**Kick-off memo: furnace-tending robot arm**

Our integrators ask for a heavy six-axis industrial robot arm that can serve foundries and forges. Their customers still unload furnaces with manipulators and people, among scale, abrasive dust and splashed liquid. We plan 1,000 arms a year in this harsh-environment version.

What it must do:
- Carry 210 kg, tool included, with the load's centre at the tool flange, at 2,655 mm from the first axis to the wrist centre.
- Hold off-centre loads at the wrist: 1,300 N m in bending and 700 N m about the flange axis.
- Reach 95, 90 and 95°/s on the three main axes, and 120, 120 and 190°/s on the wrist axes.
- Swing through a full turn at the base. Bend the wrist at least 110° each way, and roll forearm and flange at least 300° each way.
- Return to a taught point within ±0.3 mm.
- Weigh no more than 1,240 kg without pedestal and tool.
- Survive an overrun at full speed on any of the three main axes without dropping the load.

What it must fit:
- Tools to ISO 9409-1-125-6-M10.
- Existing robot bases: eight M20 bolts at (±265, ±205) and (±205, ±265) mm about the first axis.
- Our control cabinet, which has 200 V servo amplifiers and connects by two cables.
- Two air lines, eight signals and 24 V at 3 A for the tool, available near the elbow.
- Fork trucks with 125 × 50 mm forks, and overhead cranes.

Deliver it on a pedestal that raises the foot at least 350 mm and stands within 1,250 mm square. Add a plain scoop for lifting hot parts out of the furnace.

We build heavy machinery. We have no machine for grinding gear flanks, so that work goes outside. Assembly is done one arm at a time, on a stand under a hoist.

## Design

**What the load asks of the shoulder**

At full reach the wrist centre is 2,655 − 312 = 2,343 mm ahead of the shoulder axis, and the flange is 235 mm further out. The payload alone asks 210 × 9.81 × 2.578 = 5,310 N m. With the arm's own weight I estimate 9,980 N m. A 30 N m servo motor through a 210:1 reducer gives 30 × 210 × 0.85 = 5,355 N m, so the payload would use it up.

There are three ways out:
- A larger drive needs a motor of 9,980 / (210 × 0.85) = 56 N m and a reducer to match.
- A counterweight that gives 6,280 N m at 0.6 m weighs about 1,070 kg.
- A spring balancer gives the same moment at about 143 kg. I take this one.

Three nested springs have 65 N/mm together. The rod's eye sits 220 mm from the shoulder axis, in line with the trunnions when the arm is upright, so there is no moment there. At 76° of lean the springs are squeezed by 442 mm and press with 28.7 kN on a 219 mm lever, which gives 6,290 N m. Over the whole range I estimate that at most 5,200 N m is left to the motor.

**One arm beside the elbow**

A forked lower arm would have to straddle the elbow, which is 438 mm wide from hood to reducer side. A single arm on the left leaves the right side free for motors. The price is that the main bearings of the J2 and J3 reducers take the whole tilting moment alone, so I order those for 15,000 and 7,000 N m. J1's is ordered for 20,000.

Base, turntable and lower arm are ductile iron. The castings from the elbow outward are aluminium A356-T6, since each kilogram at the wrist centre costs the shoulder 23 N m. The forearm is a tube of 146 mm with a 13 mm wall. Payload and an 80 kg wrist bend its root with about 3,140 N m; over 166,000 mm³ that is 19 MPa.

**Wrist motors behind the elbow**

Each wrist motor weighs 11 kg. Moving two of them to the wrist adds 22.3 × 9.81 × 1.3 = 284 N m at the shoulder, more than the 155 N m in hand, and puts cables near the furnace. So all three stand on the elbow casing and drive concentric tubes of 55, 40 and 24 mm. Mitre gears turn the inner two drives round the wrist. No cable enters forearm or wrist.

The aluminium forearm grows more than its steel shafts: 723 mm × 11 × 10⁻⁶ × 60 K is 0.5 mm. The inner two tubes slide on hardened splines with 3 mm of end float. The wrist axes are coupled by this layout, and the controller must correct for it.

**Torque on each axis**

- J1 has no gravity load. The peak is 2.5 × 4,900 = 12,250 N m. At about 3,000 kg m² stretched out, it reaches 95°/s in 0.41 s, before rotor inertia.
- J2 needs an estimated 5,200 N m with the load's centre at the flange, and has 5,355.
- J3 needs an estimated 4,445 N m with the same load, and has 5,000.
- J4 and J5 need 1,300 N m. They have 12 × 84/52 × 91 × 0.85 = 1,499.
- J6 needs 700 N m and has 1,000, the reducer's limit.

All six reducers are cycloidal. J1, J3 and J4 are hollow, for cables or shafts. Their outer sizes are made to order.

**A full turn that still ends at a stop**

A fixed post 60 mm wide against a 70 mm pin at 320 mm radius would take 23° out of the turn. I stand a square bar on a pivot instead. The turntable's pin throws it over onto one of two pads, so the axis stops at 182° each way. An overrun with the payload at the wrist centre brings 3.7 kJ and puts 65 kN on the 40 mm pivot: 65,000 × 30.5 / 6,283 = 315 MPa, which calls for 42CrMo4.

J2 has little room behind, where the arm comes down over the balancer. Its pads are cast polyamide, which yields over a short stroke and must be renewed after a hit. J3 has urethane pads.

**Cables through the joints, dust outside**

A harness hung outside would catch scale and snag on furnace frames. Mine rises through a 100 mm pipe in J1, passes sleeved under the balancer, enters the lower arm on the J2 axis, and crosses J3 through a 52 mm bore. Clamps hold its cables on both sides of the twisting lengths. The motor leads are loose fine-stranded cores, which bear more twist than jacketed cable.

The panel seats on metal, with 3 mm foam squeezed to 2 mm in a rebate; so do hatch and outlet plate. The floor plate and the lower arm's two round covers have O-rings. Gear rooms have lip seals. Sheet guards shield the J1 and J2 motors, and a hood covers the other four.

Two heavy-duty sockets take the cabinet's cables. Four D cells keep the encoder counts. The tool's air, signals and 24 V end at an outlet box on the elbow.

**Making 1,000 a year**

The large bodies are sand cast on cores. A welded lower arm would need fixtures and stress relief for every piece. Long walls that the pattern draws, such as those of the base's connector box, have 1.2° of draft. Bearing seats, flanges and pads are milled. The spur gears are 16MnCr5, hobbed and carburised, and their flanks are ground outside. Mitre gears are bought finished. Shafts are turned from 42CrMo4 and ground on their seats. Guards, flat covers and hood are laser cut, and bent where needed.

The pedestal is welded from S235 round a 610 mm pipe. Its top is milled after welding, so that the foot stands flat. If J1's full 20,000 N m reaches the foot, the worst M20 bolt sees 20,000 × 0.335 / 0.449 = 15 kN.

**Assembly and service**

1. Hoist the bare base onto the stand by four M20 eye bolts, and close their threads with screws. Join base, J1 reducer and turntable from below. Close the floor plate and bolt the unit to the pedestal.
2. Fit the J2 reducer, the lower arm and the first two motors.
3. Close the balancer in a press. Pin it on with the arm upright.
4. Bolt on the elbow casing, then the forearm with its two outer shafts.
5. Build the wrist on the bench, shim its mitre gears and slide it home. Add the four elbow motors; J6's brings the inner tube.
6. Lay the harness, then fit covers, guards and hood.

Each axis has a pair of witness holes that line up at zero. Grease plugs and nipples are reached from outside, except one plug of J3, which lies under the hood.

**Check against the brief**

- 210 kg at 2,655 mm: open until J2 has the stronger motor below, since the drawn one has only 3% in hand by estimate. This is the tightest drive.
- Wrist moments: met by J4, J5 and J6. Missed with the forearm level, where 1,300 N m at the wrist is 1,300 − 210 × 9.81 × 0.235 = 816 N m more than a load at the flange gives, and raises J3 to about 5,260 N m and J2, at its worst lean, to about 6,020. With a tenth more for my estimates, J2 needs a motor of 1.1 × 6,020 / (210 × 0.85) = 37 N m, and J3 one of 1.1 × 5,260 / (63 × 76/24 × 0.85) = 34 N m with a reducer to match, both motors good for 3,160 rpm and for the lifting powers below.
- Speeds: met by the motors' speed, with the large ones at up to 3,160 of 3,200 rpm. Lifting the full load at these speeds is to be tested: it asks 5,200 × 1.57 / 0.85 = 9.6 kW of J2's motor and 4,445 × 1.66 / 0.85 = 8.7 kW of J3's, which give 4.5 kW each without end.
- Ranges: met, with ±180° at the base, ±125° of bend and ±360° of both rolls.
- ±0.3 mm: to be tested.
- 1,240 kg: missed. I estimate 1,410 kg, mostly in the iron castings. Base, turntable and lower arm must lose 170 kg, and whatever the larger drives add; how thin their walls can go has to be worked out from the stop loads, and may cost stiffness.
- Overrun: to be tested on J2, and missed on J1 and J3. On J1, 175 kN on the pin brakes the stretched arm at about 21 rad/s², so the payload alone tilts J3's bearing with 210 × 21 × 2.655 × 1.3 = 15,200 N m, against 7,000, J2's with 27,400, against 15,000, and J4's with 3,800, against 3,000. On J3, 140 kN on the pad brakes the forearm at about 51 rad/s², so the payload tilts J4's bearing with 210 × 51 × 1.3 × 0.325 = 4,500 N m. Both stops need a longer, softer stroke, or the three reducers need stronger bearings. The J2 pads' yield curve needs the supplier's confirmation. With the load's centre at the flange, J1's stop must take about a tenth more than the 3.7 kJ, plus what the rotor and a motor still driving put in.
- Tool flange, foot pattern and tool services: met, with six M10 on 125 mm, eight M20 holes at the places asked, and two air lines, eight signals and 24 V at 3 A.
- Cabinet: joined by two cables, as asked. Whether its amplifiers can feed the stronger J2 and J3 motors has to be checked.
- Forks: they fit, as the pockets are 164 × 84 mm inside. Whether pockets and screws carry the whole arm has still to be worked out.
- Crane: missed. Eye bolts in the base can't carry the arm: however J1 is turned, the turntable's deck blocks at least one of the four slings on its way to the hook. So they lift the bare base only, and M20 screws close their threads before the turntable goes on. The arm must hang from lifting points on the turntable instead; their places and strength have to be worked out for the whole weight, with the arm folded and balanced. They must also lift base and turntable onto the pedestal.
- Pedestal: met, 400 mm high on a 1,100 mm square sole.
- Dust and liquid: to be tested.
- Scoop: 4 mm stainless steel 304; its life in the heat is to be tested. In mid-scoop, 0.25 m ahead of the flange, 210 kg asks 515 N m more of J2, so it must wait for the stronger motor.

Other weak spots:
- The supplier must confirm the torque of the J1, J3 and J5 reducers in these sizes.
- The harness twists about 425°/m at J3, and its screened cables bear 445. That is too close: the twisting length must grow, or a life test must show that they last.
- The base may have shrink voids at the stop's buttresses, so the first castings must be examined there.

I haven't yet drawn the turntable's lifting points, the stronger J2 and J3 drives, the cure for J1's and J3's overruns or the lighter castings in the model below. All four hold up its release, the lifting points first, because slings put round the arm for want of them can slip and drop it.

design.py (build123d, millimetres) builds the pieces and their assembly, and ends with product, the parts list, where each made piece names the folder of its shop programs. Its other words: bodies: what moves as one, the first standing still; joins: how the copies of a body hold; joints: a tree, each at 0 in the pose drawn; stops: copies that meet at the end of a range; loops: pins that close a linkage; couples: gears, screws, belts and cables; followers: pushed along until they touch; springs: their two ends; order: each copy with the way it comes from, and how far; show: about six seconds of the product at work; stands: false if it is held, hung or bolted down; mounted: what a wall, door or bench holds; pushed: stays until it is moved on; yearly: how many are made in a year; spec: the ratings, loads, sizes and flows of such a product; drives: what moves each axis; tools: tool points with their payload; harnesses: wires and cables with their ends, holds and runs, cut to length; tolerances: datums, sizes and fits that matter, by piece. Part 1 of 6:

FILE: design.py
"""Six-axis heavy industrial arm, 210 kg at 2,655 mm, with harsh-environment covers, on a pedestal, with a furnace scoop."""

import functools
import math
from collections import defaultdict, namedtuple

from build123d import *


# In every link's frame x is forward, y to the left and z up.

# ---------------------------------------------------------------- skeleton and pose
SHOULDER_X, SHOULDER_Z, ARM_LENGTH, ELBOW_RISE, FOREARM_LENGTH, HAND_LENGTH = 312, 670, 1075, 225, 1280, 235
POSE = {"J1": -27, "J2": 20, "J3": 18, "J4": 50, "J5": -54, "J6": -37}
LIMITS = {"J1": (-180, 180), "J2": (-60, 76), "J3": (-233, 79), "J4": (-360, 360), "J5": (-125, 125), "J6": (-360, 360)}

# ---------------------------------------------------------------- fits and standards
PLAY, GRIP, RING_GRIP, LEAD_IN = 0.04, 0.03, 0.02, 0.4  # off a spigot; interference of a hub and of a large bearing ring; chamfer of seats and shaft ends
DOWEL_GRIP, KEY_GRIP, PLUG_GRIP, SLIP = 0.01, 0.02, 0.1, 0.02  # m6 in H7; a key in its P9 seat; a cup plug in its hole; off a push fit
ALLOY_RING_GRIP = 0.04  # of an outer ring in aluminium, a P6 seat; RING_GRIP makes an N6 seat in iron and steel
O_RING_ROOM, O_RING_WIDTH = 1.6, 2.7  # the groove of a 2 mm cord
TRACK_HRC, TRACK_LENGTH = 55, 10  # of the track that a fast lip seal runs on, DIN 3760
DRAFT = 1.2  # degrees, of cast walls that a pattern draws
GASKET_THICK, GASKET_ROOM = 3, 2  # closed-cell foam in a rebate: the cover seats on metal, and squeezes it by a third
Window = namedtuple("Window", "width height corner rim")  # an opening, and the width of the gasket round it
BORE_CLIP, BORE_CLIP_GROOVE, BORE_CLIP_DEEP = 2.5, 2.65, 1.5  # DIN 472, for bores of 65 and 72
SHIM = 1  # a DIN 988 pack behind each mitre gear, made up from the measured seat to set its mounting distance within 0.05
PITCH = {4: 0.7, 5: 0.8, 6: 1, 8: 1.25, 10: 1.5, 12: 1.75, 16: 2, 20: 2.5, 30: 2}
PORT_PITCH = {10: 1, 16: 1.5, 75: 1.5}  # DIN 910 plugs and DIN 71412 nipples; bulkhead fittings and glands to EN 60423
CLEARANCE = {4: 4.5, 5: 5.5, 6: 6.6, 8: 9, 10: 11, 12: 13.5, 16: 17.5, 20: 24}
CAP_HEAD = {4: (7, 3), 5: (8.5, 4), 6: (10, 5), 8: (13, 6), 10: (16, 8), 12: (18, 10), 16: (24, 14), 20: (30, 17)}  # ISO 4762: head, key
Key = namedtuple("Key", "width height length sunk")
KEY_10, KEY_8, KEY_5 = Key(10, 8, 25, 5), Key(8, 7, 28, 4), Key(5, 5, 10, 3)  # DIN 6885-1 A
KEY_12, KEY_6 = Key(12, 6, 20, 3.9), Key(6, 4, 22, 2.5)  # DIN 6885-3 A, the low form for hollow shafts
Pin = namedtuple("Pin", "diameter length")
PIN_8, PIN_10, PIN_12, PIN_16 = Pin(8, 20), Pin(10, 24), Pin(12, 40), Pin(16, 32)  # ISO 8734
Pad = namedtuple("Pad", "length width height screws")
J1_PAD, J2_PAD, J3_PAD = Pad(100, 60, 100, 70), Pad(70, 50, 80, 44), Pad(60, 36, 40, 36)
PAD_PLATE, OVERRUN = 6, 2  # a stop pad's steel back, and the degrees from an axis's limit to its pad
J2_OVERRUNS = (-0.7, OVERRUN)  # behind, the balancer leaves the arm less room
BEARINGS = {"6826": (130, 165, 18), "6815": (75, 95, 10), "6015": (75, 115, 20), "6810": (50, 65, 7), "6008": (40, 68, 15),
            "6902": (15, 28, 7), "6002": (15, 32, 9), "3001": (12, 28, 12), "22206": (30, 62, 20), "22207": (35, 72, 28), "6702": (15, 21, 4),
            "6910": (50, 72, 12)}
BEARING_KINDS = {"22206": "spherical roller bearing 22206 E", "22207": "sealed spherical roller bearing BS2-2207-2RS with grease groove",
                 **{number: f"ball bearing {number} C3" for number in ("6015", "6810", "6910")}}  # their tight seats take up the extra clearance
TIGHT_OUTSIDE = {"6015", "6810", "6910", "22206", "22207"}  # the others are tight on their k5 shafts; the second ring is always a push fit
Gear = namedtuple("Gear", "module teeth")
BACKLASH = 0.08  # off each gear's teeth
J1_PINION, J1_WHEEL, J3_PINION, J3_WHEEL = Gear(2.5, 21), Gear(2.5, 116), Gear(2.5, 24), Gear(2.5, 76)
WRIST_PINION, WRIST_WHEEL, HEAD_GEAR = Gear(2, 52), Gear(2, 84), Gear(1.5, 37)
LARGE_MITRE, SMALL_MITRE, LARGE_MITRE_BACK, SMALL_MITRE_BACK = Gear(3, 30), Gear(3, 18), 62, 36
J5_SPLINE, J6_SPLINE, SPLINE_PLAY = Gear(1.25, 25), Gear(0.8, 16), 0.02  # involute, side fit
SPLINE_ANGLE = 25  # where ISO 4156 has 30
REDUCTION = {"J1": 35.6, "J2": 210, "J3": 63, "J4": 91, "J5": 91, "J6": 101}  # of the bought reducers
REDUCER_TORQUE = {"J1": 4900, "J2": 7000, "J3": 5000, "J4": 1600, "J5": 1600, "J6": 1000}  # rated, N m
REDUCER_TILT = {"J1": 20000, "J2": 15000, "J3": 7000, "J4": 3000, "J5": 2700, "J6": 1700}  # what their main bearings must bear, N m

# J3's reducer has the flange and spigot of the compact 5,000 N m frame, with the cable pipe through the hole where that has its input gear.
# The reducers' outer sizes are made to this arm's order, and each has grease ports of its own

# Bolt circles: diameter, count, first angle
J1_CASE_CIRCLE, J1_CARRIER_CIRCLE, FOREARM_CIRCLE = (410, 18, 0), (270, 12, 0), (215, 12, 15)
J2_CASE_CIRCLE, J2_CARRIER_CIRCLE, J3_CASE_CIRCLE, J3_CARRIER_CIRCLE = (340, 24, 7.5), (226, 18, 10), (305, 20, 9), (190, 15, 6)
J4_CASE_CIRCLE, J4_CARRIER_CIRCLE, J5_CASE_CIRCLE, J5_CARRIER_CIRCLE = (208, 16, 11.25), (140, 12, 15), (210, 16, 11.25), (132, 12, 15)
J6_CASE_CIRCLE, J1_PIPE_CIRCLE, J3_PIPE_CIRCLE, J3_WHEEL_CIRCLE = (172, 12, 15), (132, 4, 45), (82, 4, 45), (106, 6, 0)
RETAINER_CIRCLE, LID_CIRCLE, CAP_CIRCLE, CARTRIDGE_CIRCLE, J5_COVER_CIRCLE = (136, 4, 45), (308, 12, 15), (150, 2, 0), (110, 6, 30), (210, 8, 22.5)

# Servo motors: lengths run from the flange face, the shaft's the other way.
Motor = namedtuple("Motor", "square flange pilot circle bolt stator brake length cap rotor shaft collar reach key draw_bolt socket")
Socket = namedtuple("Socket", "plug diameter high nose back")
LARGE_MOTOR = Motor(174, 17, 114.3, 200, 12, 170, 225, 270, 130, 100, 32, 12, 44, KEY_10, 10, Socket("M40", 46, 27, 32, 36))
SMALL_MOTOR = Motor(130, 12, 110, 145, 8, 140, 178, 215, 90, 72, 24, 25, 72, KEY_8, 8, Socket("M23", 31, 18, 25, 18))
ENCODER_NOSE = 12

# ---------------------------------------------------------------- pedestal and base
PEDESTAL_HEIGHT, PEDESTAL_WIDTH, PEDESTAL_CORNER = 400, 930, 48
PEDESTAL_TOP, PEDESTAL_SOLE, PEDESTAL_WALL, PEDESTAL_PIPE = 25, 20, 8, 610
LANE_Y, LANE_WIDTH, LANE_DEPTH = 240, 180, 2  # milled after welding, under the foot's corners
PEDESTAL_UNDER = PEDESTAL_HEIGHT + LANE_DEPTH - PEDESTAL_TOP
FOOT, FOOT_THICK, FOOT_RELIEF, FOOT_BOLT_FAR, FOOT_BOLT_NEAR, SPOT_FACE = 646, 37, 6, 265, 205, 2
BASE_TOP, BASE_FRONT, BASE_REAR, PANEL_WIDTH, PANEL_HEIGHT, PANEL_Z, PANEL_THICK = 240, 364, -450, 590, 220, 118, 6
PANEL_WINDOW = Window(532, 168, 15, 8)
FLOOR_Z, FLOOR_PLATE, FLOOR_OPENING, FLOOR_O_RING, FLOOR_CIRCLE = 15, 516, 470, (478, 3), (500, 12, 15)
BATTERY_Y, BATTERY_Z, BATTERY_LID, BATTERY_RIM = 6, 105, (136, 160), 3
SOCKET_PLACES = [(190, 117), (118, 85), (-160, 80), (-232, 80)]  # power, encoders, two for the user
AIR_PLACES = [(-158, 186), (-234, 186)]

# ---------------------------------------------------------------- J1 and turntable
J1_SEAT, J1_CARRIER, J1_CASE, J1_SPIGOT, J1_TOP = 220, 330, 446, 370, 335
J1_WHEEL_Z, WHEEL_WIDTH, J1_WHEEL_BORE, J1_BEARING_Z, J1_SEAL_Z = 345, 22, 140, 378, 410
J1_PIPE, J1_PIPE_BORE, J1_PIPE_Z, J1_PIPE_LENGTH, BOOT_BORE = 110, 100, 204, 214, 36
TABLE_UNDER, TABLE_TOP, LOBE_TOP, TABLE_DOME, TABLE_RADIUS, J1_MOTOR_Z = 315, 380, 377, 395, 262, 470
LOBE_UNDER, STOP_RADIUS, STOP_PIN, STOP_PIN_SUNK, STOP_PIN_Z = 321, 320, 70, 52, 272  # J1's stop
STOP_BAR, STOP_BAR_Z, STOP_BAR_REACH, STOP_SWING, STOP_PAD_REACH, STOP_JOURNAL, STOP_SHANK, STOP_SHANK_LENGTH = 60, 83, 232, 22.5, 160, 42, 40, 62
WALL_RIGHT, WALL_LEFT, RIB_RIGHT, FORK_INNER, FORK_OUTER, BUTTRESS_FRONT = -15, 27, -47, 383, 425, -56
POCKET, POCKET_WALL, POCKET_Z, POCKET_XS, POCKET_YS = (110, 180, 100), 8, 395, (-100, 255), (-268, 430)
GUARD_THICK, J2_GUARD_THICK, LEDGE_Y, CABLE_GUARD_Y, FOOT_RIGHT = 3, 6, -312, -102, -100

# ---------------------------------------------------------------- J2, balancer and lower arm
HOUSING_RADIUS, HOUSING_LEFT, J2_MOTOR_Y = 205, 88, -70
J2_SEAT, J2_CASE, J2_SPIGOT, J2_CARRIER, J2_OUTPUT = 58, 370, 310, 280, 108
BALANCER_Y, TRUNNION_X, CRANK = 205, -335, 220
CAN_RADIUS, CAN_WALL, CAN_REAR, CAN_FRONT, CAN_BOSS, CAN_LID = 158, 15, -255, 255, 176, 22
CAN_FLAT = 159  # on top of rim and lid: the lower arm comes down over it as it runs into its rear stop
TRUNNION_SEAL = (36, 62, 7)
PISTON_BEHIND_EYE, ROD, ROD_THREAD, EYE_SHANK, EYE_WIDTH = 620, 50, 30, 92, 44
Spring = namedtuple("Spring", "wire outer coils free hand")
# Of 51CrV4 bar; together 65 N/mm: 15 kN with the arm upright, 29 kN and 6,280 N m at full lean, 750 MPa at most.
SPRINGS = {"Outer spring": Spring(24, 276, 6.5, 680, "right"), "Middle spring": Spring(19, 218, 8.5, 680, "left"), "Inner spring": Spring(15, 170, 11, 680, "right")}
SPRING_STEP, SPRING_PLAY = 6, 2  # each stands on a step of the piston and in a recess of the lid
ARM_RIGHT, ARM_LEFT, ARM_ELBOW_FACE, HUB_FLOOR, HEAD_FLOOR, EAR_OUTER, ARM_PARTING = 100, 315, 205, 135, 235, 260, 250
HATCH_X, HATCH_Z, COVER_THICK = 35, 450, 3
HATCH_WINDOW, HUB_O_RING, HEAD_O_RING = Window(96, 150, 25, 10), (296, 3), (236, 3)
ARM_LUG_REAR, ARM_LUG_FRONT, ARM_LUG_RIGHT = -112, 180, 38
# z, rear x, front x, right y, left y
ARM_ROWS = [(40, -150, 190, 56, 308), (150, -118, 180, 56, 308), (260, -98, 164, 60, 308), (400, -92, 153, 82, 306), (570, -93, 147, 121, 304),
            (740, -102, 143, 158, 305), (900, -124, 142, 186, 308), (1075, -146, 142, 208, 308)]
ARM_ROOM = [(60, -85, 115, 160, 280), (250, -84, 150, 124, 288), (400, -79, 140, 99, 292), (570, -80, 134, 134, 291),
            (740, -89, 130, 174, 292), (880, -106, 127, 220, 294), (1020, -95, 95, 241, 294)]

# ---------------------------------------------------------------- J3, elbow casing and hood
J3_OUTPUT, J3_CARRIER, J3_CASE, J3_SPIGOT, J3_BODY, J3_SEAT, J3_BACK = 213, 240, 325, 284, 274, 170, 97
CASING_LEFT, CHEEK_Y, J3_MOTOR_Y, J3_WHEEL_Y, J3_WHEEL_BORE, J3_BEARING_Y, J3_SEAL_Y, J3_PIPE = 188, 40, 37, 72, 80, 54, 44, 60
J3_LUG_ANGLE, J3_LUG_HALF, J3_PAD_Y, J3_PAD_RADIUS = 97, 25, 148, 230
WRIST_MOTOR_X, CASING_REAR, CASING_WALL_X, GEARBOX_X, CASING_FRONT, J4_MOTOR_ANGLE, J5_MOTOR_ANGLE = 77, 85, 128, 185, 215, 255, 180
WEB_RIGHT, WEB_LEFT, WEB_TOP, WEB_BLEND, WALL_ROOT_Z, WALL_FILLET, NOSE_WALL = 77, 98, 280, 100, 136, 16, 28
HOOD_THICK, HOOD_REAR, HOOD_FRONT, HOOD_TOP, HOOD_BOTTOM, HOOD_RIGHT, HOOD_LEFT, HOOD_WAIST = 2, -160, 115, 322, -248, -250, 116, 37
HOOD_KNEE_Z, HOOD_KNEE_X, HOOD_CHIN_X, HOOD_CHIN_Z, HOOD_BEVEL, HOOD_SLOPE = -172, -65, 72, -205, 60, (200, 20)
OUTLET_RIGHT, OUTLET_LEFT, OUTLET_FRONT, OUTLET_WALL = -218, -122, 254, 12
OUTLET_WINDOW, BLANK_WINDOW = Window(36, 146, 10, 8), Window(44, 12, 4, 7)

# ---------------------------------------------------------------- forearm and its shafts (x of the elbow's frame), inside
FOREARM_SPIGOT, FOREARM_REAR, FOREARM_FLANGE, FOREARM_NECK, FOREARM_TUBE, FOREARM_END = 190, 207, 240, 188, 146, 930
J5_WHEEL_X, J4_WHEEL_X, WRIST_WHEEL_WIDTH, PINION_LENGTH = 103, 129, 20, 48
# The two inner tubes slide on the hardened splines of the wrist's spindles, and end short of their shoulders by END_FLOAT.
# A ground pilot carries each tube; its O-ring, and the plain bore behind the teeth, keep the spline packed with MoS2 grease.
J5_SPINDLE_END, J6_SPINDLE_END, END_FLOAT = 430, 481, 3
Stub = namedtuple("Stub", "spline length neck pilot pilot_length o_ring")  # from the spindle's end: teeth, the hob's run-out, pilot
J5_STUB, J6_STUB = Stub(J5_SPLINE, 28, 20, 34, 20, 31), Stub(J6_SPLINE, 20, 15, 15, 16, 12)
J5_SHOULDER, J6_SHOULDER = (end - stub.length - stub.neck - stub.pilot_length for end, stub in ((J5_SPINDLE_END, J5_STUB), (J6_SPINDLE_END, J6_STUB)))
Tube = namedtuple("Tube", "outer bore start end nose stub")
J4_TUBE = Tube(55, 45, 240, 900, 3, None)
J5_TUBE = Tube(40, 30, 198, FOREARM_LENGTH - J5_SHOULDER - END_FLOAT, LEAD_IN, J5_STUB)
J6_TUBE = Tube(24, 12, 154, FOREARM_LENGTH - J6_SHOULDER - END_FLOAT, LEAD_IN, J6_STUB)
TUBE_SEAT, TUBE_STOP, KEY_INSET = 36, 4, 19
J4_CASE, J4_SPIGOT, J4_CARRIER, J4_OUTPUT = 228, 180, 166, 1002

# ---------------------------------------------------------------- wrist (from the wrist centre), inside
WRIST_REAR, NECK, NECK_BORE, WRIST_RIGHT, WRIST_LEFT = J4_OUTPUT - FOREARM_LENGTH, 120, 100, -72, 60
SPACER_LENGTH, IDLER_PIN_SUNK = 60, 14
CARTRIDGE_RIM, CARTRIDGE_SUNK, CARTRIDGE_PROUD, CARTRIDGE_GRIP = 122, 6, 4, 5.5
J5_SPIGOT, J5_CARRIER, FORK_RING, RING_INNER, RING_OUTER, J5_FLANGE, J5_COVER_RIM = 184, 158, 230, -86, -114, 10, 14
CASE_INNER, CASE_FLOOR, CASE_FACE, CASE_HALF, CASE_ROOM, CLIP_LAND, LAY_Y = 62, 79, 145, 58, 39, 7, 111
SIDE_COVER, SIDE_GASKET, SIDE_GASKET_FITTED, PIVOT_SHANK, PIVOT_RIM, PIVOT_GRIP = 6, 1, 0.8, 54, 3, 0.07
FORK_FACE, HEAD_THICK, HEAD_GEAR_X, HEAD_GEAR_WIDTH, LAY_BEARING_XS = 141, 18, 126, 14, (42, 141)
J6_CASE, J6_SPIGOT, J6_CARRIER, FLANGE_THICK, FLANGE_RECESS = 190, 60, 130, 18, 80
TOOL_THICK, TOOL_HALF, TOOL_PILOT, SCOOP_THICK, SCOOP_LENGTH = 8, 108, 70, 4, 460
BRACKET_THICK, BRACKET_WIDTH, BRACKET_HIGH, TIE_HIGH, BRACKET_HOLES = 3, 22, 64, 42, [(22, 0), (38, 0)]
CLAMP_REACH, CLAMP_WIDTH, CLAMP_WALL, CLAMP_TAB = 26, 19, 3, 2  # rubber-lined P-clips
CLAMP_BORES = {"base": 29, "wall": 32, "deck": 26, "hatch": 26, "hood": 22}


# ================================================================ places
def face(way, x=0, y=0, z=0):
    """A plane through a point that looks along an axis, out of the metal."""
    normal = [(1 if way[0] == "+" else -1) * (way[1] == axis) for axis in "XYZ"]
    return Plane((x, y, z), (0, 1, 0) if way[1] == "X" else (1, 0, 0), normal)


def polar(radius, angle):
    return radius * math.cos(math.radians(angle)), radius * math.sin(math.radians(angle))


def spots(on, points):
    return [Plane(on.from_local_coords(tuple(point)), on.x_dir, on.z_dir) for point in points]


def circle(on, diameter, count, start=0):
    return spots(on, [polar(diameter / 2, start + 360 * k / count) for k in range(count)])


def grid(on, xs, ys):
    return spots(on, [(x, y) for x in xs for y in ys])


def spun(on, angle):
    return Plane(on.location * Rot(0, 0, angle))


def flipped(on):
    return Plane(on.origin, on.x_dir, -on.z_dir)


def lifted(places, by):
    return [place.offset(by) for place in places]


def swung(frame, points, on=Plane.XZ):
    """An outline, turned and shifted in its own plane with a frame."""
    moved = [on.to_local_coords((frame * Pos(on.from_local_coords(point[:2]))).position) for point in points]
    return [(spot.X, spot.Y, *point[2:]) for spot, point in zip(moved, points)]


def pad_seat(frame, way, x=0, y=0, z=0):
    """The seat of a stop pad, whose length lies along the frame's z."""
    return Plane(frame * Plane((x, y, z), (0, 0, 1), face(way).z_dir).location)


def pad_bolts(seats, size):
    return [hole for on in seats for hole in circle(on, size.screws, 2)]


def pin_angle(bolts):
    _, number, start = bolts
    return start - 180 / number


def between_bolts(on, bolts):
    """The place of the locating pin on a bolt circle."""
    return circle(on, bolts[0], 1, pin_angle(bolts))


def centres(a, b):
    return a.module * (a.teeth + b.teeth) / 2


def motor_bolts(on, motor):
    return circle(on, motor.circle, 4, 45)


def bracket_bolts(seats):
    return [hole for seat in seats for hole in spots(seat, BRACKET_HOLES)]


def socket_bolts(on, size):
    return grid(on, [-16, 16], [-size / 2 - 5, size / 2 + 5])


def on_j2(way, y):
    return face(way, SHOULDER_X, y, SHOULDER_Z)


def on_forearm(way, x):
    return face(way, x, 0, ELBOW_RISE)


def eye_place(lean):
    """The balancer rod's eye, ahead of and above the trunnions, at this lean of the lower arm."""
    behind, above = polar(CRANK, lean)
    return SHOULDER_X - TRUNNION_X - behind, above


def on_panel(y, z):
    return Plane((BASE_REAR - PANEL_THICK, y, z), (0, -1, 0), (-1, 0, 0))


GASKET_SEAT = face("+Z", z=-GASKET_ROOM)  # under a cover's face

# base
FOOT_POINTS = [(i * a, j * b) for a, b in ((FOOT_BOLT_FAR, FOOT_BOLT_NEAR), (FOOT_BOLT_NEAR, FOOT_BOLT_FAR)) for i in (-1, 1) for j in (-1, 1)]
FOOT_BOLTS = spots(face("+Z", z=FOOT_THICK), FOOT_POINTS)
EYE_BOLTS = grid(face("+Z", z=FOOT_THICK), [130], [-298, 298]) + grid(face("+Z", z=FOOT_THICK), [-275], [-275, 275])
FOOT_PIN_X, FOOT_PIN_Y = 175, 300
FOOT_PINS = spots(Plane.XY, [(FOOT_PIN_X, FOOT_PIN_Y), (-FOOT_PIN_X, -FOOT_PIN_Y)])
BASE_TOOLING_HOLES = grid(face("+Z", z=FOOT_THICK), [-85, 85], [-302, 302])
BASE_CEILING, BOX_WALL = 178, 11
J1_CARRIER_BOLTS, J1_CARRIER_PINS = circle(face("-Z", z=BASE_CEILING), *J1_CARRIER_CIRCLE), between_bolts(face("+Z", z=J1_SEAT), J1_CARRIER_CIRCLE)
STOP_PIVOT = face("+X", STOP_RADIUS - STOP_BAR / 2 - 0.5, 0, STOP_BAR_Z)
STOP_LEANS = {hand: Pos(STOP_RADIUS, 0, STOP_BAR_Z) * Rot(-hand * STOP_SWING, 0, 0) for hand in (-1, 1)}  # the bar's two end places
J1_PADS = [pad_seat(lean, "-Y" if hand > 0 else "+Y", 0, hand * (STOP_BAR / 2 + J1_PAD.height), STOP_PAD_REACH) for hand, lean in STOP_LEANS.items()]
J1_PIPE_BOLTS = circle(face("+Z", z=J1_PIPE_Z), *J1_PIPE_CIRCLE)
PANEL_SEAT, FLOOR_SEAT = on_panel(0, PANEL_Z).offset(-PANEL_THICK), face("-Z", z=FLOOR_Z)
PANEL_BOLTS, FLOOR_BOLTS = grid(PANEL_SEAT, [-280, 70, 280], [-97, 97]), circle(FLOOR_SEAT, *FLOOR_CIRCLE)
BATTERY_SEAT = on_panel(BATTERY_Y, BATTERY_Z)
BATTERY_POINTS = [(x, y) for x in (-56, 0, 56) for y in (-71, 71)]
CELL_POINTS = [(x, y) for x in (-20, 20) for y in (-20, 20)]
SOCKET_SEATS, AIR_SEATS = [on_panel(*at) for at in SOCKET_PLACES], [on_panel(*at) for at in AIR_PLACES]
SIZE_10B, SIZE_24B = 73, 120  # lengths of heavy-duty housings; their screws are 32 x 83 and 32 x 130 apart
SOCKET_SIZES = [SIZE_24B, SIZE_10B, SIZE_10B, SIZE_10B]
SOCKET_BOLTS = [hole for on, size in zip(SOCKET_SEATS, SOCKET_SIZES) for hole in socket_bolts(on, size)]
POST_X = -165
BASE_BRACKETS = [Plane((POST_X, -22, 78), (0, -1, 0), (-1, 0, 0))]
EARTH_BAR_SEAT, EARTH_BAR, EARTH_BAR_SCREWS = spun(face("-X", POST_X, -86, 108), 90), (122, 12, 10), 110
PANEL_EARTH = on_panel(-108, 50)

# turntable
J1_CASE_BOLTS, J1_CASE_PINS = circle(face("-Z", z=TABLE_UNDER), *J1_CASE_CIRCLE), between_bolts(face("-Z", z=TABLE_UNDER), J1_CASE_CIRCLE)
STOP_PIN_SEAT = face("-Z", -STOP_RADIUS, 0, LOBE_UNDER)
STOP_PIN_BOSS = face("+Z", -STOP_RADIUS, 0, LOBE_TOP + 8)
DECK_TOOLING_HOLES = spots(face("+Z", z=LOBE_TOP), [(-300, 150), (-200, 270), (-70, 285), (255, 300), (255, 220), (255, -185), (330, -170)])
J1_WHEEL_BOLTS = circle(face("+Z", z=J1_WHEEL_Z), 162, 6)
J1_MOTOR = face("+Z", 0, -centres(J1_PINION, J1_WHEEL), J1_MOTOR_Z)
J2_MOTOR = on_j2("-Y", J2_MOTOR_Y)
J2_CASE_BOLTS, J2_CASE_PINS = circle(on_j2("+Y", J2_SEAT), *J2_CASE_CIRCLE), between_bolts(on_j2("+Y", J2_SEAT), J2_CASE_CIRCLE)
TRUNNIONS = [face("-Y", TRUNNION_X, WALL_RIGHT - 3, SHOULDER_Z), face("+Y", TRUNNION_X, FORK_OUTER + 3, SHOULDER_Z)]
TRUNNION_CIRCLE, ROD_PIN_CIRCLE, TRUNNION_BOSS = 78, 62, WALL_LEFT - TRUNNIONS[0].origin.Y
POCKET_SEATS = [face(way, x, y, POCKET_Z) for way, y in zip(("-Y", "+Y"), POCKET_YS) for x in POCKET_XS]
POCKET_POINTS = [(-28, 0), (28, 0)]
J1_GUARD_BOLTS = [face("-Y", x, RIB_RIGHT, 779) for x in (-60, 60)] + [face("-Y", x, LEDGE_Y, 459) for x in (-65, 5)]
J2_GUARD_BOLTS = [face("-Y", SHOULDER_X + x, FOOT_RIGHT, 472) for x in (-55, 55)]
CABLE_GUARD_HOLES = [face("-Y", -205, CABLE_GUARD_Y, 455 + 91 * k) for k in range(4)]
CABLE_GUARD_BOLTS = CABLE_GUARD_HOLES[::3]
ARM_BACK, ARM_FORWARD = (Pos(SHOULDER_X, ARM_LUG_RIGHT + J2_PAD.width / 2, SHOULDER_Z) * Rot(0, limit + overrun, 0) for limit, overrun in zip(LIMITS["J2"], J2_OVERRUNS))
J2_PADS = [pad_seat(ARM_BACK, "+X", ARM_LUG_REAR - J2_PAD.height, z=220), pad_seat(ARM_FORWARD, "-X", ARM_LUG_FRONT + J2_PAD.height, z=180)]
TABLE_PLUGS = grid(face("+Z", z=TABLE_DOME), [-80, 80], [105]) + grid(J2_MOTOR, [0], [-112, 112])
TABLE_BRACKETS = [face("-Y", -226, WALL_RIGHT, 560), spun(face("-Y", 155, FOOT_RIGHT, 515), -90), spun(face("+Z", -20, 248, TABLE_TOP), -90)]

# balancer (x along its rod, from the trunnions)
CAN_BOLTS = circle(face("+X", CAN_FRONT), *LID_CIRCLE)
CAN_CAP_BOLTS = circle(face("-X", CAN_REAR), *CAP_CIRCLE)
CAN_BEARINGS = [face("-Y", y=-CAN_BOSS), face("+Y", y=CAN_BOSS)]

# lower arm
J2_CARRIER_BOLTS, J2_CARRIER_PINS = circle(face("+Y", y=J2_OUTPUT), *J2_CARRIER_CIRCLE), between_bolts(face("+Y", y=J2_OUTPUT), J2_CARRIER_CIRCLE)
J3_CARRIER_BOLTS, J3_CARRIER_PINS = circle(face("+Y", 0, J3_OUTPUT, ARM_LENGTH), *J3_CARRIER_CIRCLE), between_bolts(face("+Y", 0, J3_OUTPUT, ARM_LENGTH), J3_CARRIER_CIRCLE)
HUB_COVER, HEAD_COVER, HATCH = face("+Y", y=ARM_LEFT), face("+Y", 0, ARM_LEFT, ARM_LENGTH), face("+Y", HATCH_X, ARM_LEFT, HATCH_Z)
HUB_COVER_CIRCLE, HEAD_COVER_CIRCLE, HATCH_POINTS = 312, 252, [(x, y) for x in (-58, 58) for y in (-85, 85)]
ROD_PIN_SEAT = face("+Y", -CRANK, EAR_OUTER)
HATCH_BRACKET = Plane((-10, 0, 0), (1, 0, 0), (0, 0, -1))  # inside the hatch
GLAND_THREAD, GLAND_BORE, GLAND_HIGH = 75, 26, 26  # the harness enters on the J2 axis
TOOLING_HOLE, TOOLING_PLACES = 8, [(105, 290, 63, 308), (-35, 290, 63, 308), (95, 800, 169, 306), (-20, 760, 162, 305)]  # x, z, and y of the right and the left flank
TOOLING_HOLES = [face("+Y", x, ARM_LEFT, z) for x, z, _, _ in TOOLING_PLACES]
TOOLING_MOUTHS = [[face("-Y", x, y, z) for x, z, y, _ in TOOLING_PLACES], [face("+Y", x, y, z) for x, z, _, y in TOOLING_PLACES]]
ARM_EARTH = face("+Y", 62, 150, 480)  # a bare boss behind the hatch
CORE_HOLES, CORE_HOLE = [face("-Y", 34, 58, 294), face("-Y", 17, 149, 726)], 24

# elbow
J3_MOTOR = face("-Y", 0, J3_MOTOR_Y, -centres(J3_PINION, J3_WHEEL))
J3_CASE_BOLTS, J3_CASE_PINS = circle(face("+Y", y=J3_SEAT), *J3_CASE_CIRCLE), between_bolts(face("+Y", y=J3_SEAT), J3_CASE_CIRCLE)
J3_PIPE_BOLTS = circle(face("+Y", y=J3_OUTPUT), *J3_PIPE_CIRCLE)
J6_MOTOR = on_forearm("-X", WRIST_MOTOR_X)
J4_MOTOR, J5_MOTOR = map(flipped, spots(on_forearm("+X", WRIST_MOTOR_X), [polar(centres(WRIST_PINION, WRIST_WHEEL), a) for a in (J4_MOTOR_ANGLE, J5_MOTOR_ANGLE)]))
FOREARM_BOLTS, FOREARM_PINS = circle(on_forearm("+X", CASING_FRONT), *FOREARM_CIRCLE), between_bolts(on_forearm("+X", CASING_FRONT), FOREARM_CIRCLE)
FOREARM_PLUGS = lifted([face("-Y", 902, -113, ELBOW_RISE), face("-Z", 902, 0, ELBOW_RISE - 113)], -SPOT_FACE)  # they drain what passes the seals
RETAINER_BOLTS = circle(on_forearm("-X", FOREARM_REAR), *RETAINER_CIRCLE)
HOOD_RIM_X, HOOD_STAY_Z, STAY_THICK = 103, -88, 6
HOOD_TOP_BOLTS = [face("+Z", HOOD_RIM_X, y, HOOD_TOP - HOOD_THICK) for y in (-165, 88)]
HOOD_SIDE_BOLTS = [face("-Y", HOOD_RIM_X, HOOD_RIGHT + HOOD_THICK, z) for z in (-160, 105, 235)]
STAY_REAR_BOLTS = [face("-X", HOOD_REAR + HOOD_THICK, y, HOOD_STAY_Z) for y in (-20, -194)]
STAY_SIDE_BOLTS = [face("-Y", x, HOOD_RIGHT + HOOD_THICK, HOOD_STAY_Z) for x in (-80, 22)]
STAY_FOOT_BOLTS = [face("-Y", x, CHEEK_Y, HOOD_STAY_Z) for x in (-128, -110)]
BLANK_SEATS = [face("-Y", 198, OUTLET_RIGHT, z) for z in (-76, 34)]
BLANK_POINTS = [(-34, 0), (34, 0)]
OUTLET_SEAT = face("+X", OUTLET_FRONT, (OUTLET_RIGHT + OUTLET_LEFT) / 2, -3)
OUTLET_BOLTS, OUTLET_SEATS = grid(OUTLET_SEAT, [-31, 31], [-52, 52]), grid(OUTLET_SEAT.offset(COVER_THICK), [0], [-57, -19, 19, 57])
TOOL_SOCKET_SEATS, TOOL_AIR_SEATS = OUTLET_SEATS[:2], OUTLET_SEATS[2:]
SPARE_BOLTS = [face("-Y", 174, OUTLET_RIGHT, -124), face("-Y", 160, OUTLET_RIGHT, 170)]  # they close the threads for the user's equipment
OUTLET_BOSSES = [face("+X", 148, OUTLET_RIGHT - 8, -62)]
J3_LUG = Pos(0, J3_PAD_Y, 0) * Rot(0, J3_LUG_ANGLE, 0)
J3_PADS = [pad_seat(J3_LUG, "-X", -J3_LUG_HALF, z=J3_PAD_RADIUS), pad_seat(J3_LUG, "+X", J3_LUG_HALF, z=J3_PAD_RADIUS)]
ELBOW_PLUGS = [Plane(Rot(0, 145, 0) * face("+X", 158, 88).location), face("-Y", -75, CHEEK_Y, 20), face("+X", GEARBOX_X, -165, 215), face("-Y", 158, -212, 240)]  # grease in and out: J3, gear box
ELBOW_BRACKETS = [spun(face("-X", 40, -105, -21), -90)]

# wrist
J4_CASE_BOLTS, J4_CASE_PINS = circle(on_forearm("+X", FOREARM_END), *J4_CASE_CIRCLE), between_bolts(on_forearm("+X", FOREARM_END), J4_CASE_CIRCLE)
J4_CARRIER_BOLTS, J4_CARRIER_PINS = circle(face("-X", WRIST_REAR), *J4_CARRIER_CIRCLE), between_bolts(face("-X", WRIST_REAR), J4_CARRIER_CIRCLE)
J5_CARRIER_BOLTS, J5_CARRIER_PINS = circle(face("-Y", y=WRIST_RIGHT), *J5_CARRIER_CIRCLE), between_bolts(face("-Y", y=WRIST_RIGHT), J5_CARRIER_CIRCLE)
J5_CASE_BOLTS, J5_CASE_PINS = circle(face("-Y", y=RING_OUTER), *J5_CASE_CIRCLE), between_bolts(face("-Y", y=RING_OUTER), J5_CASE_CIRCLE)
J5_COVER_BOLTS = circle(face("-Y", y=RING_OUTER - J5_FLANGE), *J5_COVER_CIRCLE)
CARTRIDGE_BOLTS = circle(face("-X", WRIST_REAR + CARTRIDGE_SUNK), *CARTRIDGE_CIRCLE)
SIDE_COVER_BOLTS = grid(face("+Y", y=CASE_FACE), [-8, 56, 120], [-48, 48]) + [face("+Y", -48.5, CASE_FACE)]
HEAD_BOLTS = grid(face("+X", FORK_FACE), [-98, -35, 35, 114], [-45, 45])
HEAD_PINS = [face("+X", FORK_FACE, -100)]  # the idler's pin is the head's second dowel
NECK_PLUG = face("+Z", -135, 0, NECK / 2 + 2)
IDLER_SEAT = face("+X", HEAD_GEAR_X - 2, LAY_Y / 2)
J6_SEAT = face("+X", FORK_FACE + HEAD_THICK)
J6_CASE_BOLTS = circle(J6_SEAT, *J6_CASE_CIRCLE)
FLANGE_BOLTS = circle(Plane.XY, 104, 12, 15)
TOOL_BOLTS = circle(Plane.XY, 125, 6)  # ISO 9409-1-125-6-M10
TOOL_PIN = circle(Plane.XY, 125, 1, 30)
SCOOP_BOLTS = [face(way, x, y, z) for way, y in (("-Y", -TOOL_HALF), ("+Y", TOOL_HALF)) for x, z in ((76, -8), (114, 24))]

# Witness holes for mastering: with an axis at zero, those of its two sides stand in line
WITNESS = {"J1": (face("+Y", 0, 226.5, 228), face("+Y", 0, J1_CASE / 2, 254)),
           "J2": (face("+X", SHOULDER_X + HOUSING_RADIUS, 78, SHOULDER_Z), face("+X", 203, 114)),
           "J3": (face("+Z", 0, 178, 172), face("+Z", 0, 216, ARM_LENGTH + 158)),
           "J4": (face("+Y", 0, J4_CASE / 2, J4_OUTPUT - 9), face("+Z", WRIST_REAR + 7, 0, 96)),
           "J5": (face("+Z", 0, WRIST_RIGHT + 7, 96), face("+Z", 0, RING_INNER - 9, FORK_RING / 2)),
           "J6": (face("+Y", 0, 78, HAND_LENGTH - 27), face("+Y", 0, 80, -11))}

BASE = Pos(0, 0, PEDESTAL_HEIGHT) * Rot(0, 0, 90)
TABLE = BASE * Rot(0, 0, POSE["J1"])
ARM = TABLE * Pos(SHOULDER_X, 0, SHOULDER_Z) * Rot(0, POSE["J2"], 0)
ARM_HEAD = ARM * Pos(0, 0, ARM_LENGTH)
ELBOW = ARM_HEAD * Rot(0, POSE["J3"], 0)
WRIST = ELBOW * Pos(FOREARM_LENGTH, 0, ELBOW_RISE) * Rot(POSE["J4"], 0, 0)
FORK = WRIST * Rot(0, POSE["J5"], 0)
HAND = FORK * Pos(HAND_LENGTH, 0, 0) * Rot(POSE["J6"], 0, 0)
EYE_AHEAD, EYE_ABOVE = eye_place(POSE["J2"])
EYE_X = math.hypot(EYE_AHEAD, EYE_ABOVE)
PISTON_X = EYE_X - PISTON_BEHIND_EYE
BALANCER = TABLE * Pos(TRUNNION_X, BALANCER_Y, SHOULDER_Z) * Rot(0, -math.degrees(math.atan2(EYE_ABOVE, EYE_AHEAD)), 0)


# ================================================================ features
CUT = Mode.SUBTRACT


def outline(on, points):
    """A sketch through corners (x, y) or (x, y, radius)."""
    if sum(a[0] * b[1] - a[1] * b[0] for a, b in zip(points, [*points[1:], points[0]])) < 0:
        points = points[::-1]
    with BuildSketch(on) as sketch:
        Polygon(*[point[:2] for point in points], align=None)
        for x, y, radius in (point for point in points if len(point) == 3 and point[2]):
            fillet(sketch.vertices().sort_by_distance((x, y, 0))[0], radius)
    return sketch.sketch


def oblong(x0, x1, y0, y1, radius=0):
    return [(x0, y0, radius), (x1, y0, radius), (x1, y1, radius), (x0, y1, radius)]


def centred(width, height, radius=0):
    return oblong(-width / 2, width / 2, -height / 2, height / 2, radius)


def round_ended(half, front):
    """An outline that is half round about the origin, and square at x = front."""
    return [(-half, -half, half - 1), (front, -half, 5), (front, half, 5), (-half, half, half - 1)]


def pad(on, points, depth, edge=0, mode=Mode.ADD, draft=0):
    """Extrudes an outline along its plane's normal; edge rounds both rims, and draft narrows the far one."""
    with BuildPart(mode=Mode.PRIVATE) as lump:
        extrude(outline(on, points), depth, dir=on.z_dir, taper=draft)
        if edge:
            fillet(lump.faces().filter_by(on).edges(), edge)
    add(lump.part, mode=mode)


def plan(points, z0, z1, edge=0, mode=Mode.ADD, draft=0):
    """A pad drawn from above (x, y)."""
    pad(face("+Z", z=z0), points, z1 - z0, edge, mode, draft)


def side(points, y0, y1, edge=0, mode=Mode.ADD, draft=0):
    """A pad drawn from the right (x, z)."""
    pad(face("-Y", y=y1), points, y1 - y0, edge, mode, draft)


def end(points, x0, x1, edge=0, mode=Mode.ADD):
    """A pad drawn from the front (y, z)."""
    pad(face("+X", x0), points, x1 - x0, edge, mode)


def revolved(places, profile):
    with BuildPart(mode=Mode.PRIVATE) as lump:
        revolve(outline(Plane.XZ, profile), Axis.Z)
    return [on.location * lump.solid() for on in (places if isinstance(places, list) else [places])]


def turned(places, profile, mode=Mode.ADD):
    """Revolves a profile of (radius, height) about the normal of a plane, or of each of several."""
    add(revolved(places, profile), mode=mode)


def barrel(places, diameter, z0, z1, edge=0, mode=Mode.ADD):
    turned(places, [(0, z0), (diameter / 2, z0, edge), (diameter / 2, z1, edge), (0, z1)], mode)


def pierce(places, diameter, reach):
    """Plain holes that run as far to each side of their planes."""
    barrel(places, diameter, -reach, reach, mode=CUT)


def stepped(start, outside, inside=(), edge=LEAD_IN):
    """The profile of a turned piece from its steps (diameter, up to height), with the outer corners chamfered; a third size is the chamfer at that step's far end."""
    def chain(steps):
        heights = [start, *(step[1] for step in steps)]
        return [corner for low, (diameter, high, *own) in zip(heights, steps) for corner in ((diameter / 2, low, edge), (diameter / 2, high, *(own or [edge])))]

    corners, profile = chain(outside) + chain(inside or [(0, outside[-1][1])])[::-1], []
    for a, (*b, size), c in zip([corners[-1], *corners], corners, [*corners[1:], corners[0]]):
        into, out = Vector(*b) - Vector(a[:2]), Vector(c[:2]) - Vector(*b)
        if b[0] and into.cross(out).Z > 0 and 0 < size < min(into.length, out.length):
            profile += [tuple(Vector(*b) - into.normalized() * size)[:2], tuple(Vector(*b) + out.normalized() * size)[:2]]
        else:
            profile.append(tuple(b))
    return profile


def folded(path, thickness, radius=None):
    """The outline of a bent strip: path is one face of it, and the metal lies to its left."""
    radius, points = radius or thickness, [Vector(point) for point in path]
    ways = [(b - a).normalized() for a, b in zip(points, points[1:])]
    near, far = [], []
    for point, into, out in zip(points, [ways[0], *ways], [*ways, ways[-1]]):
        turn = into.cross(out).Z
        across = point + Vector(0, 0, 1).cross(into + out) * thickness / (1 + into.dot(out))
        bent = abs(turn) > 1e-6
        near.append((point.X, point.Y, bent * (radius + thickness * (turn > 0))))
        far.append((across.X, across.Y, bent * (radius + thickness * (turn < 0))))
    return near + far[::-1]


# Machined features. Each place is a plane at the feature's mouth; depths run into the metal.
Cut = namedtuple("Cut", "kind places diameter depth")


def feature(kind, places, diameter, depth):
    return Cut(kind, places if isinstance(places, list) else [places], diameter, depth)


seat, recess, spotfaced, drilled, reamed, tapped, ported = (functools.partial(feature, kind) for kind in ("seat", "recess", "spotfaced", "drilled", "reamed", "tapped", "ported"))
THREADS = {"tapped": PITCH, "ported": PORT_PITCH}


def pinned(places, pin=PIN_10):
    return reamed(places, pin.diameter, pin.length / 2 + 1)


def ring_seat(places, number, depth, grip=RING_GRIP):
    """The tight seat of a bearing's outer ring."""
    return seat(places, BEARINGS[number][1] - grip, depth)


def clip_groove(on, number):
    """For the circlip that holds a bearing in its seat; on is the bearing's face."""
    return feature("grooved", on.offset(BORE_CLIP_GROOVE), BEARINGS[number][1] + 2 * BORE_CLIP_DEEP, BORE_CLIP_GROOVE)


def o_ring_rebate(on, bore, cord):
    """At the rim of a round opening: the cover seats on metal, and squeezes the cord by a fifth."""
    return recess(on, bore + 2 * cord + 0.2, 0.8 * cord)


def opening(window):
    return centred(*window[:3])


def rebate(window, less=0):
    rim = window.rim - less
    return centred(window.width + 2 * rim, window.height + 2 * rim, window.corner + rim)


def gasket_outline(window):
    return rebate(window, less=0.5)


def gasket(window):
    with BuildPart() as part:
        pad(GASKET_SEAT, gasket_outline(window), GASKET_THICK)
        pad(GASKET_SEAT, opening(window), GASKET_THICK, mode=CUT)
    return part.part


def witness(axis, side):
    return drilled(WITNESS[axis][side], 5, 4)


def machine(cuts, drill_point=140):
    """Seats (with a lead-in), recesses, spot faces, and drilled, reamed and threaded holes with their drill points."""
    tools = []
    for kind, places, diameter, depth in cuts:
        r, point = diameter / 2, math.tan(math.radians(90 - drill_point / 2))
        if kind in THREADS:
            pitch = THREADS[kind][diameter]
            core, floor = r - pitch / 2, depth + 2 * pitch
            wall = [(r, 0), (r, -depth), (core, -depth), (core, -floor), (0, -floor - core * point)]
        elif kind == "seat":
            wall = [(r + LEAD_IN, 0), (r, -LEAD_IN), (r, -depth), (0, -depth)]
        else:
            wall = [(r, 0), (r, -depth), (0, -depth - r * point * (kind in ("drilled", "reamed")))]
        tools += revolved(places, [(0, 0.01), (wall[0][0], 0.01), *wall[1:]])
    add(tools, mode=CUT)


def counterbores(places, size, grip, top):
    """Screw holes from their planes up, with the head's seat at grip."""
    hole, head = CLEARANCE[size] / 2, CAP_HEAD[size][0] / 2 + (0.5 if size < 10 else 1)
    turned(places, [(0, -1), (hole, -1), (hole, grip), (head, grip), (head, top), (0, top)], CUT)


def groove(diameter, z0, z1):
    turned(Plane.XY, oblong(diameter / 2, diameter / 2 + 3, z0, z1), CUT)


def keyseat(diameter, key, z):
    """A key's pocket on the +x side of a shaft along z."""
    with BuildSketch(Plane((diameter / 2 - key.sunk, 0, z), (0, 0, 1), (1, 0, 0)), mode=Mode.PRIVATE) as slot:
        SlotOverall(key.length, key.width)
    extrude(slot.sketch, key.height, mode=CUT)


def keyway_reach(diameter, key):
    return diameter / 2 - key.sunk + key.height + 0.3


def keyway(diameter, key, z0, z1):
    plan(oblong(0, keyway_reach(diameter, key), -key.width / 2, key.width / 2), z0, z1, mode=CUT)


def hexagon(across):
    return [polar(across / math.sqrt(3), 60 * k) for k in range(6)]


def tip_diameter(gear):
    return gear.module * (gear.teeth + 2)


def toothed(module, teeth, virtual=None):
    """The sketch of a wheel with 20 degree involute teeth and a gap on +x. A mitre gear's flanks are those of its virtual spur gear."""
    form = virtual or teeth
    pitch, angle, squash = module * form / 2, math.radians(20), teeth / form
    base, root, tip = pitch * math.cos(angle), pitch - 1.25 * module, pitch + module
    low = max(base + 0.01, math.hypot(pitch - module, module / math.tan(angle)))

    def half_gap(radius):
        roll = math.acos(base / radius) if radius > root else 0
        return (math.pi * module / 2 + BACKLASH) / 2 / pitch + math.tan(roll) - roll - math.tan(angle) + angle if radius > root else 0.2 * module / root

    def point(gap, hand, radius):
        own, rise = module * teeth / 2, (radius - pitch) * squash
        return polar((own + rise) * own / (own - rise) if virtual else radius, 360 * gap / teeth + hand * math.degrees(half_gap(radius) * radius / (own + rise)))

    edges = []
    for gap in range(teeth):
        for hand in (-1, 1):
            foot, start, middle, top = (point(gap, hand, radius) for radius in (root, low, pitch, tip))
            edges += [Edge.make_tangent_arc(foot, polar(1, 360 * gap / teeth + hand * 80), start), Edge.make_three_point_arc(start, middle, top)]
        edges += [Edge.make_line(point(gap, -1, root), foot), Edge.make_line(top, point(gap + 1, -1, tip))]
    return Face(Wire(edges))


def spur_teeth(gear, z0, z1):
    """Turns the blank's rim into teeth."""
    under_root = gear.module * (gear.teeth / 2 - 1.4)
    turned(Plane.XY, oblong(under_root, tip_diameter(gear), z0, z1), CUT)
    extrude(Pos(0, 0, z0) * Face(toothed(*gear).outer_wire(), [Wire.make_circle(under_root - 0.5)]), z1 - z0, dir=(0, 0, 1))

def spline_flanks(spline, inside=False):
    """Three points on each flank of an involute spline, in order round it, with a gap of the shaft on +x. The shaft's teeth are as deep as a gear's"""
    pitch, angle = spline.module * spline.teeth / 2, math.radians(SPLINE_ANGLE)
    base, radii = pitch * math.cos(angle), [pitch + spline.module * rise for rise in (-0.6 if inside else -1.25, 0, 1.1)]

    def half_gap(radius):
        roll = math.acos(min(base / radius, 1))
        return math.degrees((math.pi * spline.module / 2 + SPLINE_PLAY * (not inside)) / 2 / pitch + math.tan(roll) - roll - math.tan(angle) + angle)

    flank = Edge.make_three_point_arc(*(polar(r, half_gap(r)) for r in (pitch + spline.module * rise for rise in (-0.5, 0.2, 1))))
    centre, reach = flank.arc_center, flank.arc_center.length
    angles = [math.degrees(math.atan2(centre.Y, centre.X) - math.acos((r * r + reach * reach - flank.radius ** 2) / (2 * r * reach))) for r in radii]
    return [[polar(r, 360 * gap / spline.teeth + hand * a) for r, a in zip(radii, angles)][::hand] for gap in range(spline.teeth) for hand in (-1, 1)]


def splined(spline, z0, z1, inside=False):
    """Cuts a spline into a shaft's end, or into a tube's bore."""
    flanks = spline_flanks(spline, inside)
    teeth = Wire([edge for one, other in zip(flanks, [*flanks[1:], flanks[0]]) for edge in (Edge.make_three_point_arc(*one), Edge.make_line(one[-1], other[0]))])
    extrude(Pos(0, 0, z0) * (Face(teeth) if inside else Face(Wire.make_circle(tip_diameter(spline)), [teeth])), z1 - z0, dir=(0, 0, 1), mode=CUT)


def lofted(rows, corner, parting=None, mode=Mode.ADD):
    """A beam whose front and rear are drafted from the parting's y, or, for a core, from its own middle."""
    sections, lean = [], math.tan(math.radians(1.5 * DRAFT))
    for z, x0, x1, y0, y1 in rows:
        y = parting or (y0 + y1) / 2
        right, left = lean * (y - y0), lean * (y1 - y)
        sections.append(outline(face("+Z", z=z), [(x0 + right, y0, corner), (x1 - right, y0, corner), (x1, y), (x1 - left, y1, corner), (x0 + left, y1, corner), (x0, y)]).face())
    loft(sections, mode=mode)


# ================================================================ pedestal
def make_pedestal_sole():
    with BuildPart() as part:
        plan(centred(PEDESTAL_WIDTH + 170, PEDESTAL_WIDTH + 170, 60), 0, PEDESTAL_SOLE)
        pierce(Plane.XY, PEDESTAL_PIPE - 60, PEDESTAL_SOLE)
        pierce(grid(Plane.XY, [-505, 505], [-400, 400]) + grid(Plane.XY, [-400, 400], [-505, 505]), 26, PEDESTAL_SOLE)  # floor anchors
    return part.part


def make_pedestal_column():
    with BuildPart() as part:
        turned(Plane.XY, oblong(PEDESTAL_PIPE / 2 - 10, PEDESTAL_PIPE / 2, PEDESTAL_SOLE, PEDESTAL_UNDER))
    return part.part


def make_pedestal_wall():
    half = PEDESTAL_WIDTH / 2
    with BuildPart() as part:
        plan(folded([(half, 0.5), (half, half), (0.5, half)], PEDESTAL_WALL, PEDESTAL_CORNER - PEDESTAL_WALL), PEDESTAL_SOLE, PEDESTAL_UNDER)
    return part.part


PEDESTAL_VENTS = grid(face("+Z", z=LANE_DEPTH), [-400, -200, 200, 400], [-100, 100])  # they also hold the plate on the mill
PEDESTAL_TOP_CUTS = [tapped(spots(Plane.XY, FOOT_POINTS), 20, PEDESTAL_TOP + 5), pinned(FOOT_PINS, PIN_16), drilled(PEDESTAL_VENTS, 8, PEDESTAL_TOP + 1)]
PEDESTAL_LANES = grid(Plane.XY, [0], [-LANE_Y, LANE_Y])


def pedestal_top_plate():
    with BuildPart() as part:
        plan(centred(PEDESTAL_WIDTH, PEDESTAL_WIDTH, PEDESTAL_CORNER), LANE_DEPTH - PEDESTAL_TOP, LANE_DEPTH)
    return part.part


def make_pedestal_top():
    with BuildPart() as part:
        add(pedestal_top_plate())
        for on in PEDESTAL_LANES:
            pad(on, centred(PEDESTAL_WIDTH, LANE_WIDTH), LANE_DEPTH, mode=CUT)
        machine(PEDESTAL_TOP_CUTS, drill_point=118)
    return part.part


# ================================================================ base
BASE_CUTS = [
    seat(face("+Z", z=BASE_TOP), J1_CARRIER, BASE_TOP - J1_SEAT),
    seat(face("+Z", z=J1_SEAT), 150, J1_SEAT - J1_PIPE_Z),
    spotfaced(FOOT_BOLTS + EYE_BOLTS, 42, SPOT_FACE),
    drilled(FOOT_BOLTS, CLEARANCE[20], FOOT_THICK + 2),
    reamed([flipped(on) for on in FOOT_PINS], PIN_16.diameter, FOOT_THICK + 1),
    tapped(lifted(EYE_BOLTS, -SPOT_FACE), 20, FOOT_THICK + 4),
    spotfaced(J1_CARRIER_BOLTS, 28, SPOT_FACE),
    drilled([flipped(on) for on in lifted(J1_CARRIER_BOLTS, BASE_CEILING - J1_SEAT)], CLEARANCE[16], J1_SEAT - BASE_CEILING),
    pinned(J1_CARRIER_PINS),
    tapped(J1_PIPE_BOLTS + PANEL_BOLTS, 6, 13),
    tapped(bracket_bolts(BASE_BRACKETS) + circle(EARTH_BAR_SEAT, EARTH_BAR_SCREWS, 2) + pad_bolts(J1_PADS, J1_PAD), 6, 13),
    reamed(STOP_PIVOT, STOP_SHANK, STOP_SHANK_LENGTH + 4),
    drilled(grid(face("+X", STOP_RADIUS + STOP_BAR / 2 + 4, 0, FOOT_THICK + 6), [-238, 238], [0]), 10, STOP_BAR + 10),  # drain the corners behind the buttresses
    recess(face("-Z"), FLOOR_PLATE + 4, FLOOR_Z),
    o_ring_rebate(FLOOR_SEAT, *FLOOR_O_RING),
    tapped(FLOOR_BOLTS, 6, 11),
    witness("J1", 0),
    drilled(BASE_TOOLING_HOLES, 8, FOOT_THICK),
]


def base_rib():
    with BuildPart() as part:
        side([(200, 20), (425, 20), (415, 135, 25), (200, 170)], -20, 20)
        end([(-13, 20), (13, 20), (10, 170), (-10, 170)], 200, 425, mode=Mode.INTERSECT)
        fillet(part.faces().sort_by(SortBy.AREA)[-2:].edges(), 6)
    return part.part


def stop_buttress(hand):  # behind a pad of J1's stop, with a web to the drum
    near, tip, inner, outer = STOP_BAR / 2 + J1_PAD.height, STOP_PAD_REACH + J1_PAD.length / 2 + 4, STOP_RADIUS - STOP_BAR / 2, STOP_RADIUS + STOP_BAR / 2
    with BuildPart() as part:
        end([*swung(STOP_LEANS[hand], [(hand * near, -8), (hand * near, tip, 5), (hand * (near + 28), tip, 16)], Plane.YZ), (hand * 300, 26)], inner - 10, outer + 10)
        side([(inner - 4, 20), (outer + 4, 20), (outer, BASE_TOP), (inner, BASE_TOP)], -FOOT, FOOT, mode=Mode.INTERSECT)
        end([(hand * 122, 28), (hand * 162, 124, 5), (hand * 178, 124, 5), (hand * 181, 28)], 130, STOP_RADIUS)
    return part.part


@functools.cache
def base_casting():
    half, top = PANEL_WIDTH / 2, PANEL_Z + PANEL_HEIGHT / 2 + 2
    box = [(BASE_REAR - 10, half + 6), (-342, half + 6, 25), (-287, 167, 30), (-120, 167)]
    room = [(BASE_REAR + 20, half - 10, 8), (-353, half - 10, 14), (-298, 148, 40), (-110, 148, 8)]
    attic = [*room[:-1], (-205, 148, 8)]
    with BuildPart() as part:
        plan(oblong(-FOOT / 2, BASE_FRONT, -FOOT / 2, FOOT / 2, 32), FOOT_RELIEF, FOOT_THICK, draft=DRAFT)
        fillet(part.edges().group_by(Axis.Z)[-1], 5)
        for on in grid(Plane.XY, [-LANE_Y, LANE_Y], [-LANE_Y, LANE_Y]):  # it stands on its four corners
            pad(on, centred(164, 164, 31), FOOT_RELIEF)
        turned(Plane.XY, [(0, 20), (286, 20), (280, 50, 30), (227, 200, 45), (226, BASE_TOP, 4), (0, BASE_TOP)])
        plan(box + [(x, -y, *r) for x, y, *r in box[::-1]], FOOT_RELIEF, top, draft=DRAFT)  # connector box
        pad(PANEL_SEAT, centred(FOOT, FOOT), 20, mode=CUT)
        add([Rot(0, 0, angle) * base_rib() for angle in (-45, 45)] + [stop_buttress(hand) for hand in STOP_LEANS])
        turned(Plane.XY, [(0, -1), (FLOOR_OPENING / 2, -1), (FLOOR_OPENING / 2, 32, 3), (264, 34, 8), (216, BASE_CEILING, 20), (114, BASE_CEILING), (106, 186), (60, 186), (52, 194), (52, BASE_TOP), (0, BASE_TOP)], CUT)
        plan(room + [(x, -y, *r) for x, y, *r in room[::-1]], FOOT_RELIEF + BOX_WALL, 176, mode=CUT)
        turned(Plane.XY, [(FLOOR_OPENING / 2, 10), (268, 10), (262, 32, 4), (FLOOR_OPENING / 2, 32, 4)])  # rim for the floor plate
        plan(attic + [(x, -y, *r) for x, y, *r in attic[::-1]], 100, top - BOX_WALL, mode=CUT)
        pad(PANEL_SEAT, opening(PANEL_WINDOW), -25, mode=CUT)
        plan(oblong(POST_X, POST_X + 18, -96, -36, 4), 42, 185)  # post for the cable bracket and the earth bar
        barrel(STOP_PIVOT, 96, -STOP_SHANK_LENGTH - 2, 0, edge=4)
        plan(oblong(FLOOR_OPENING / 2 + 3, 272, -36, 36, 4), 28, STOP_BAR_Z)  # under the boss
    return part.part


def make_base():
    with BuildPart() as part:
        add(base_casting())
        machine(BASE_CUTS)
        pad(PANEL_SEAT, rebate(PANEL_WINDOW), -GASKET_ROOM, mode=CUT)
    return part.part


def make_floor_plate():
    with BuildPart() as part:
        barrel(Plane.XY, FLOOR_PLATE, 0, COVER_THICK)
        pierce(circle(Plane.XY, *FLOOR_CIRCLE), 7, COVER_THICK)
    return part.part


def make_panel_gasket():
    return gasket(PANEL_WINDOW)


PANEL_OUTLINE = centred(PANEL_WIDTH, PANEL_HEIGHT, 6)
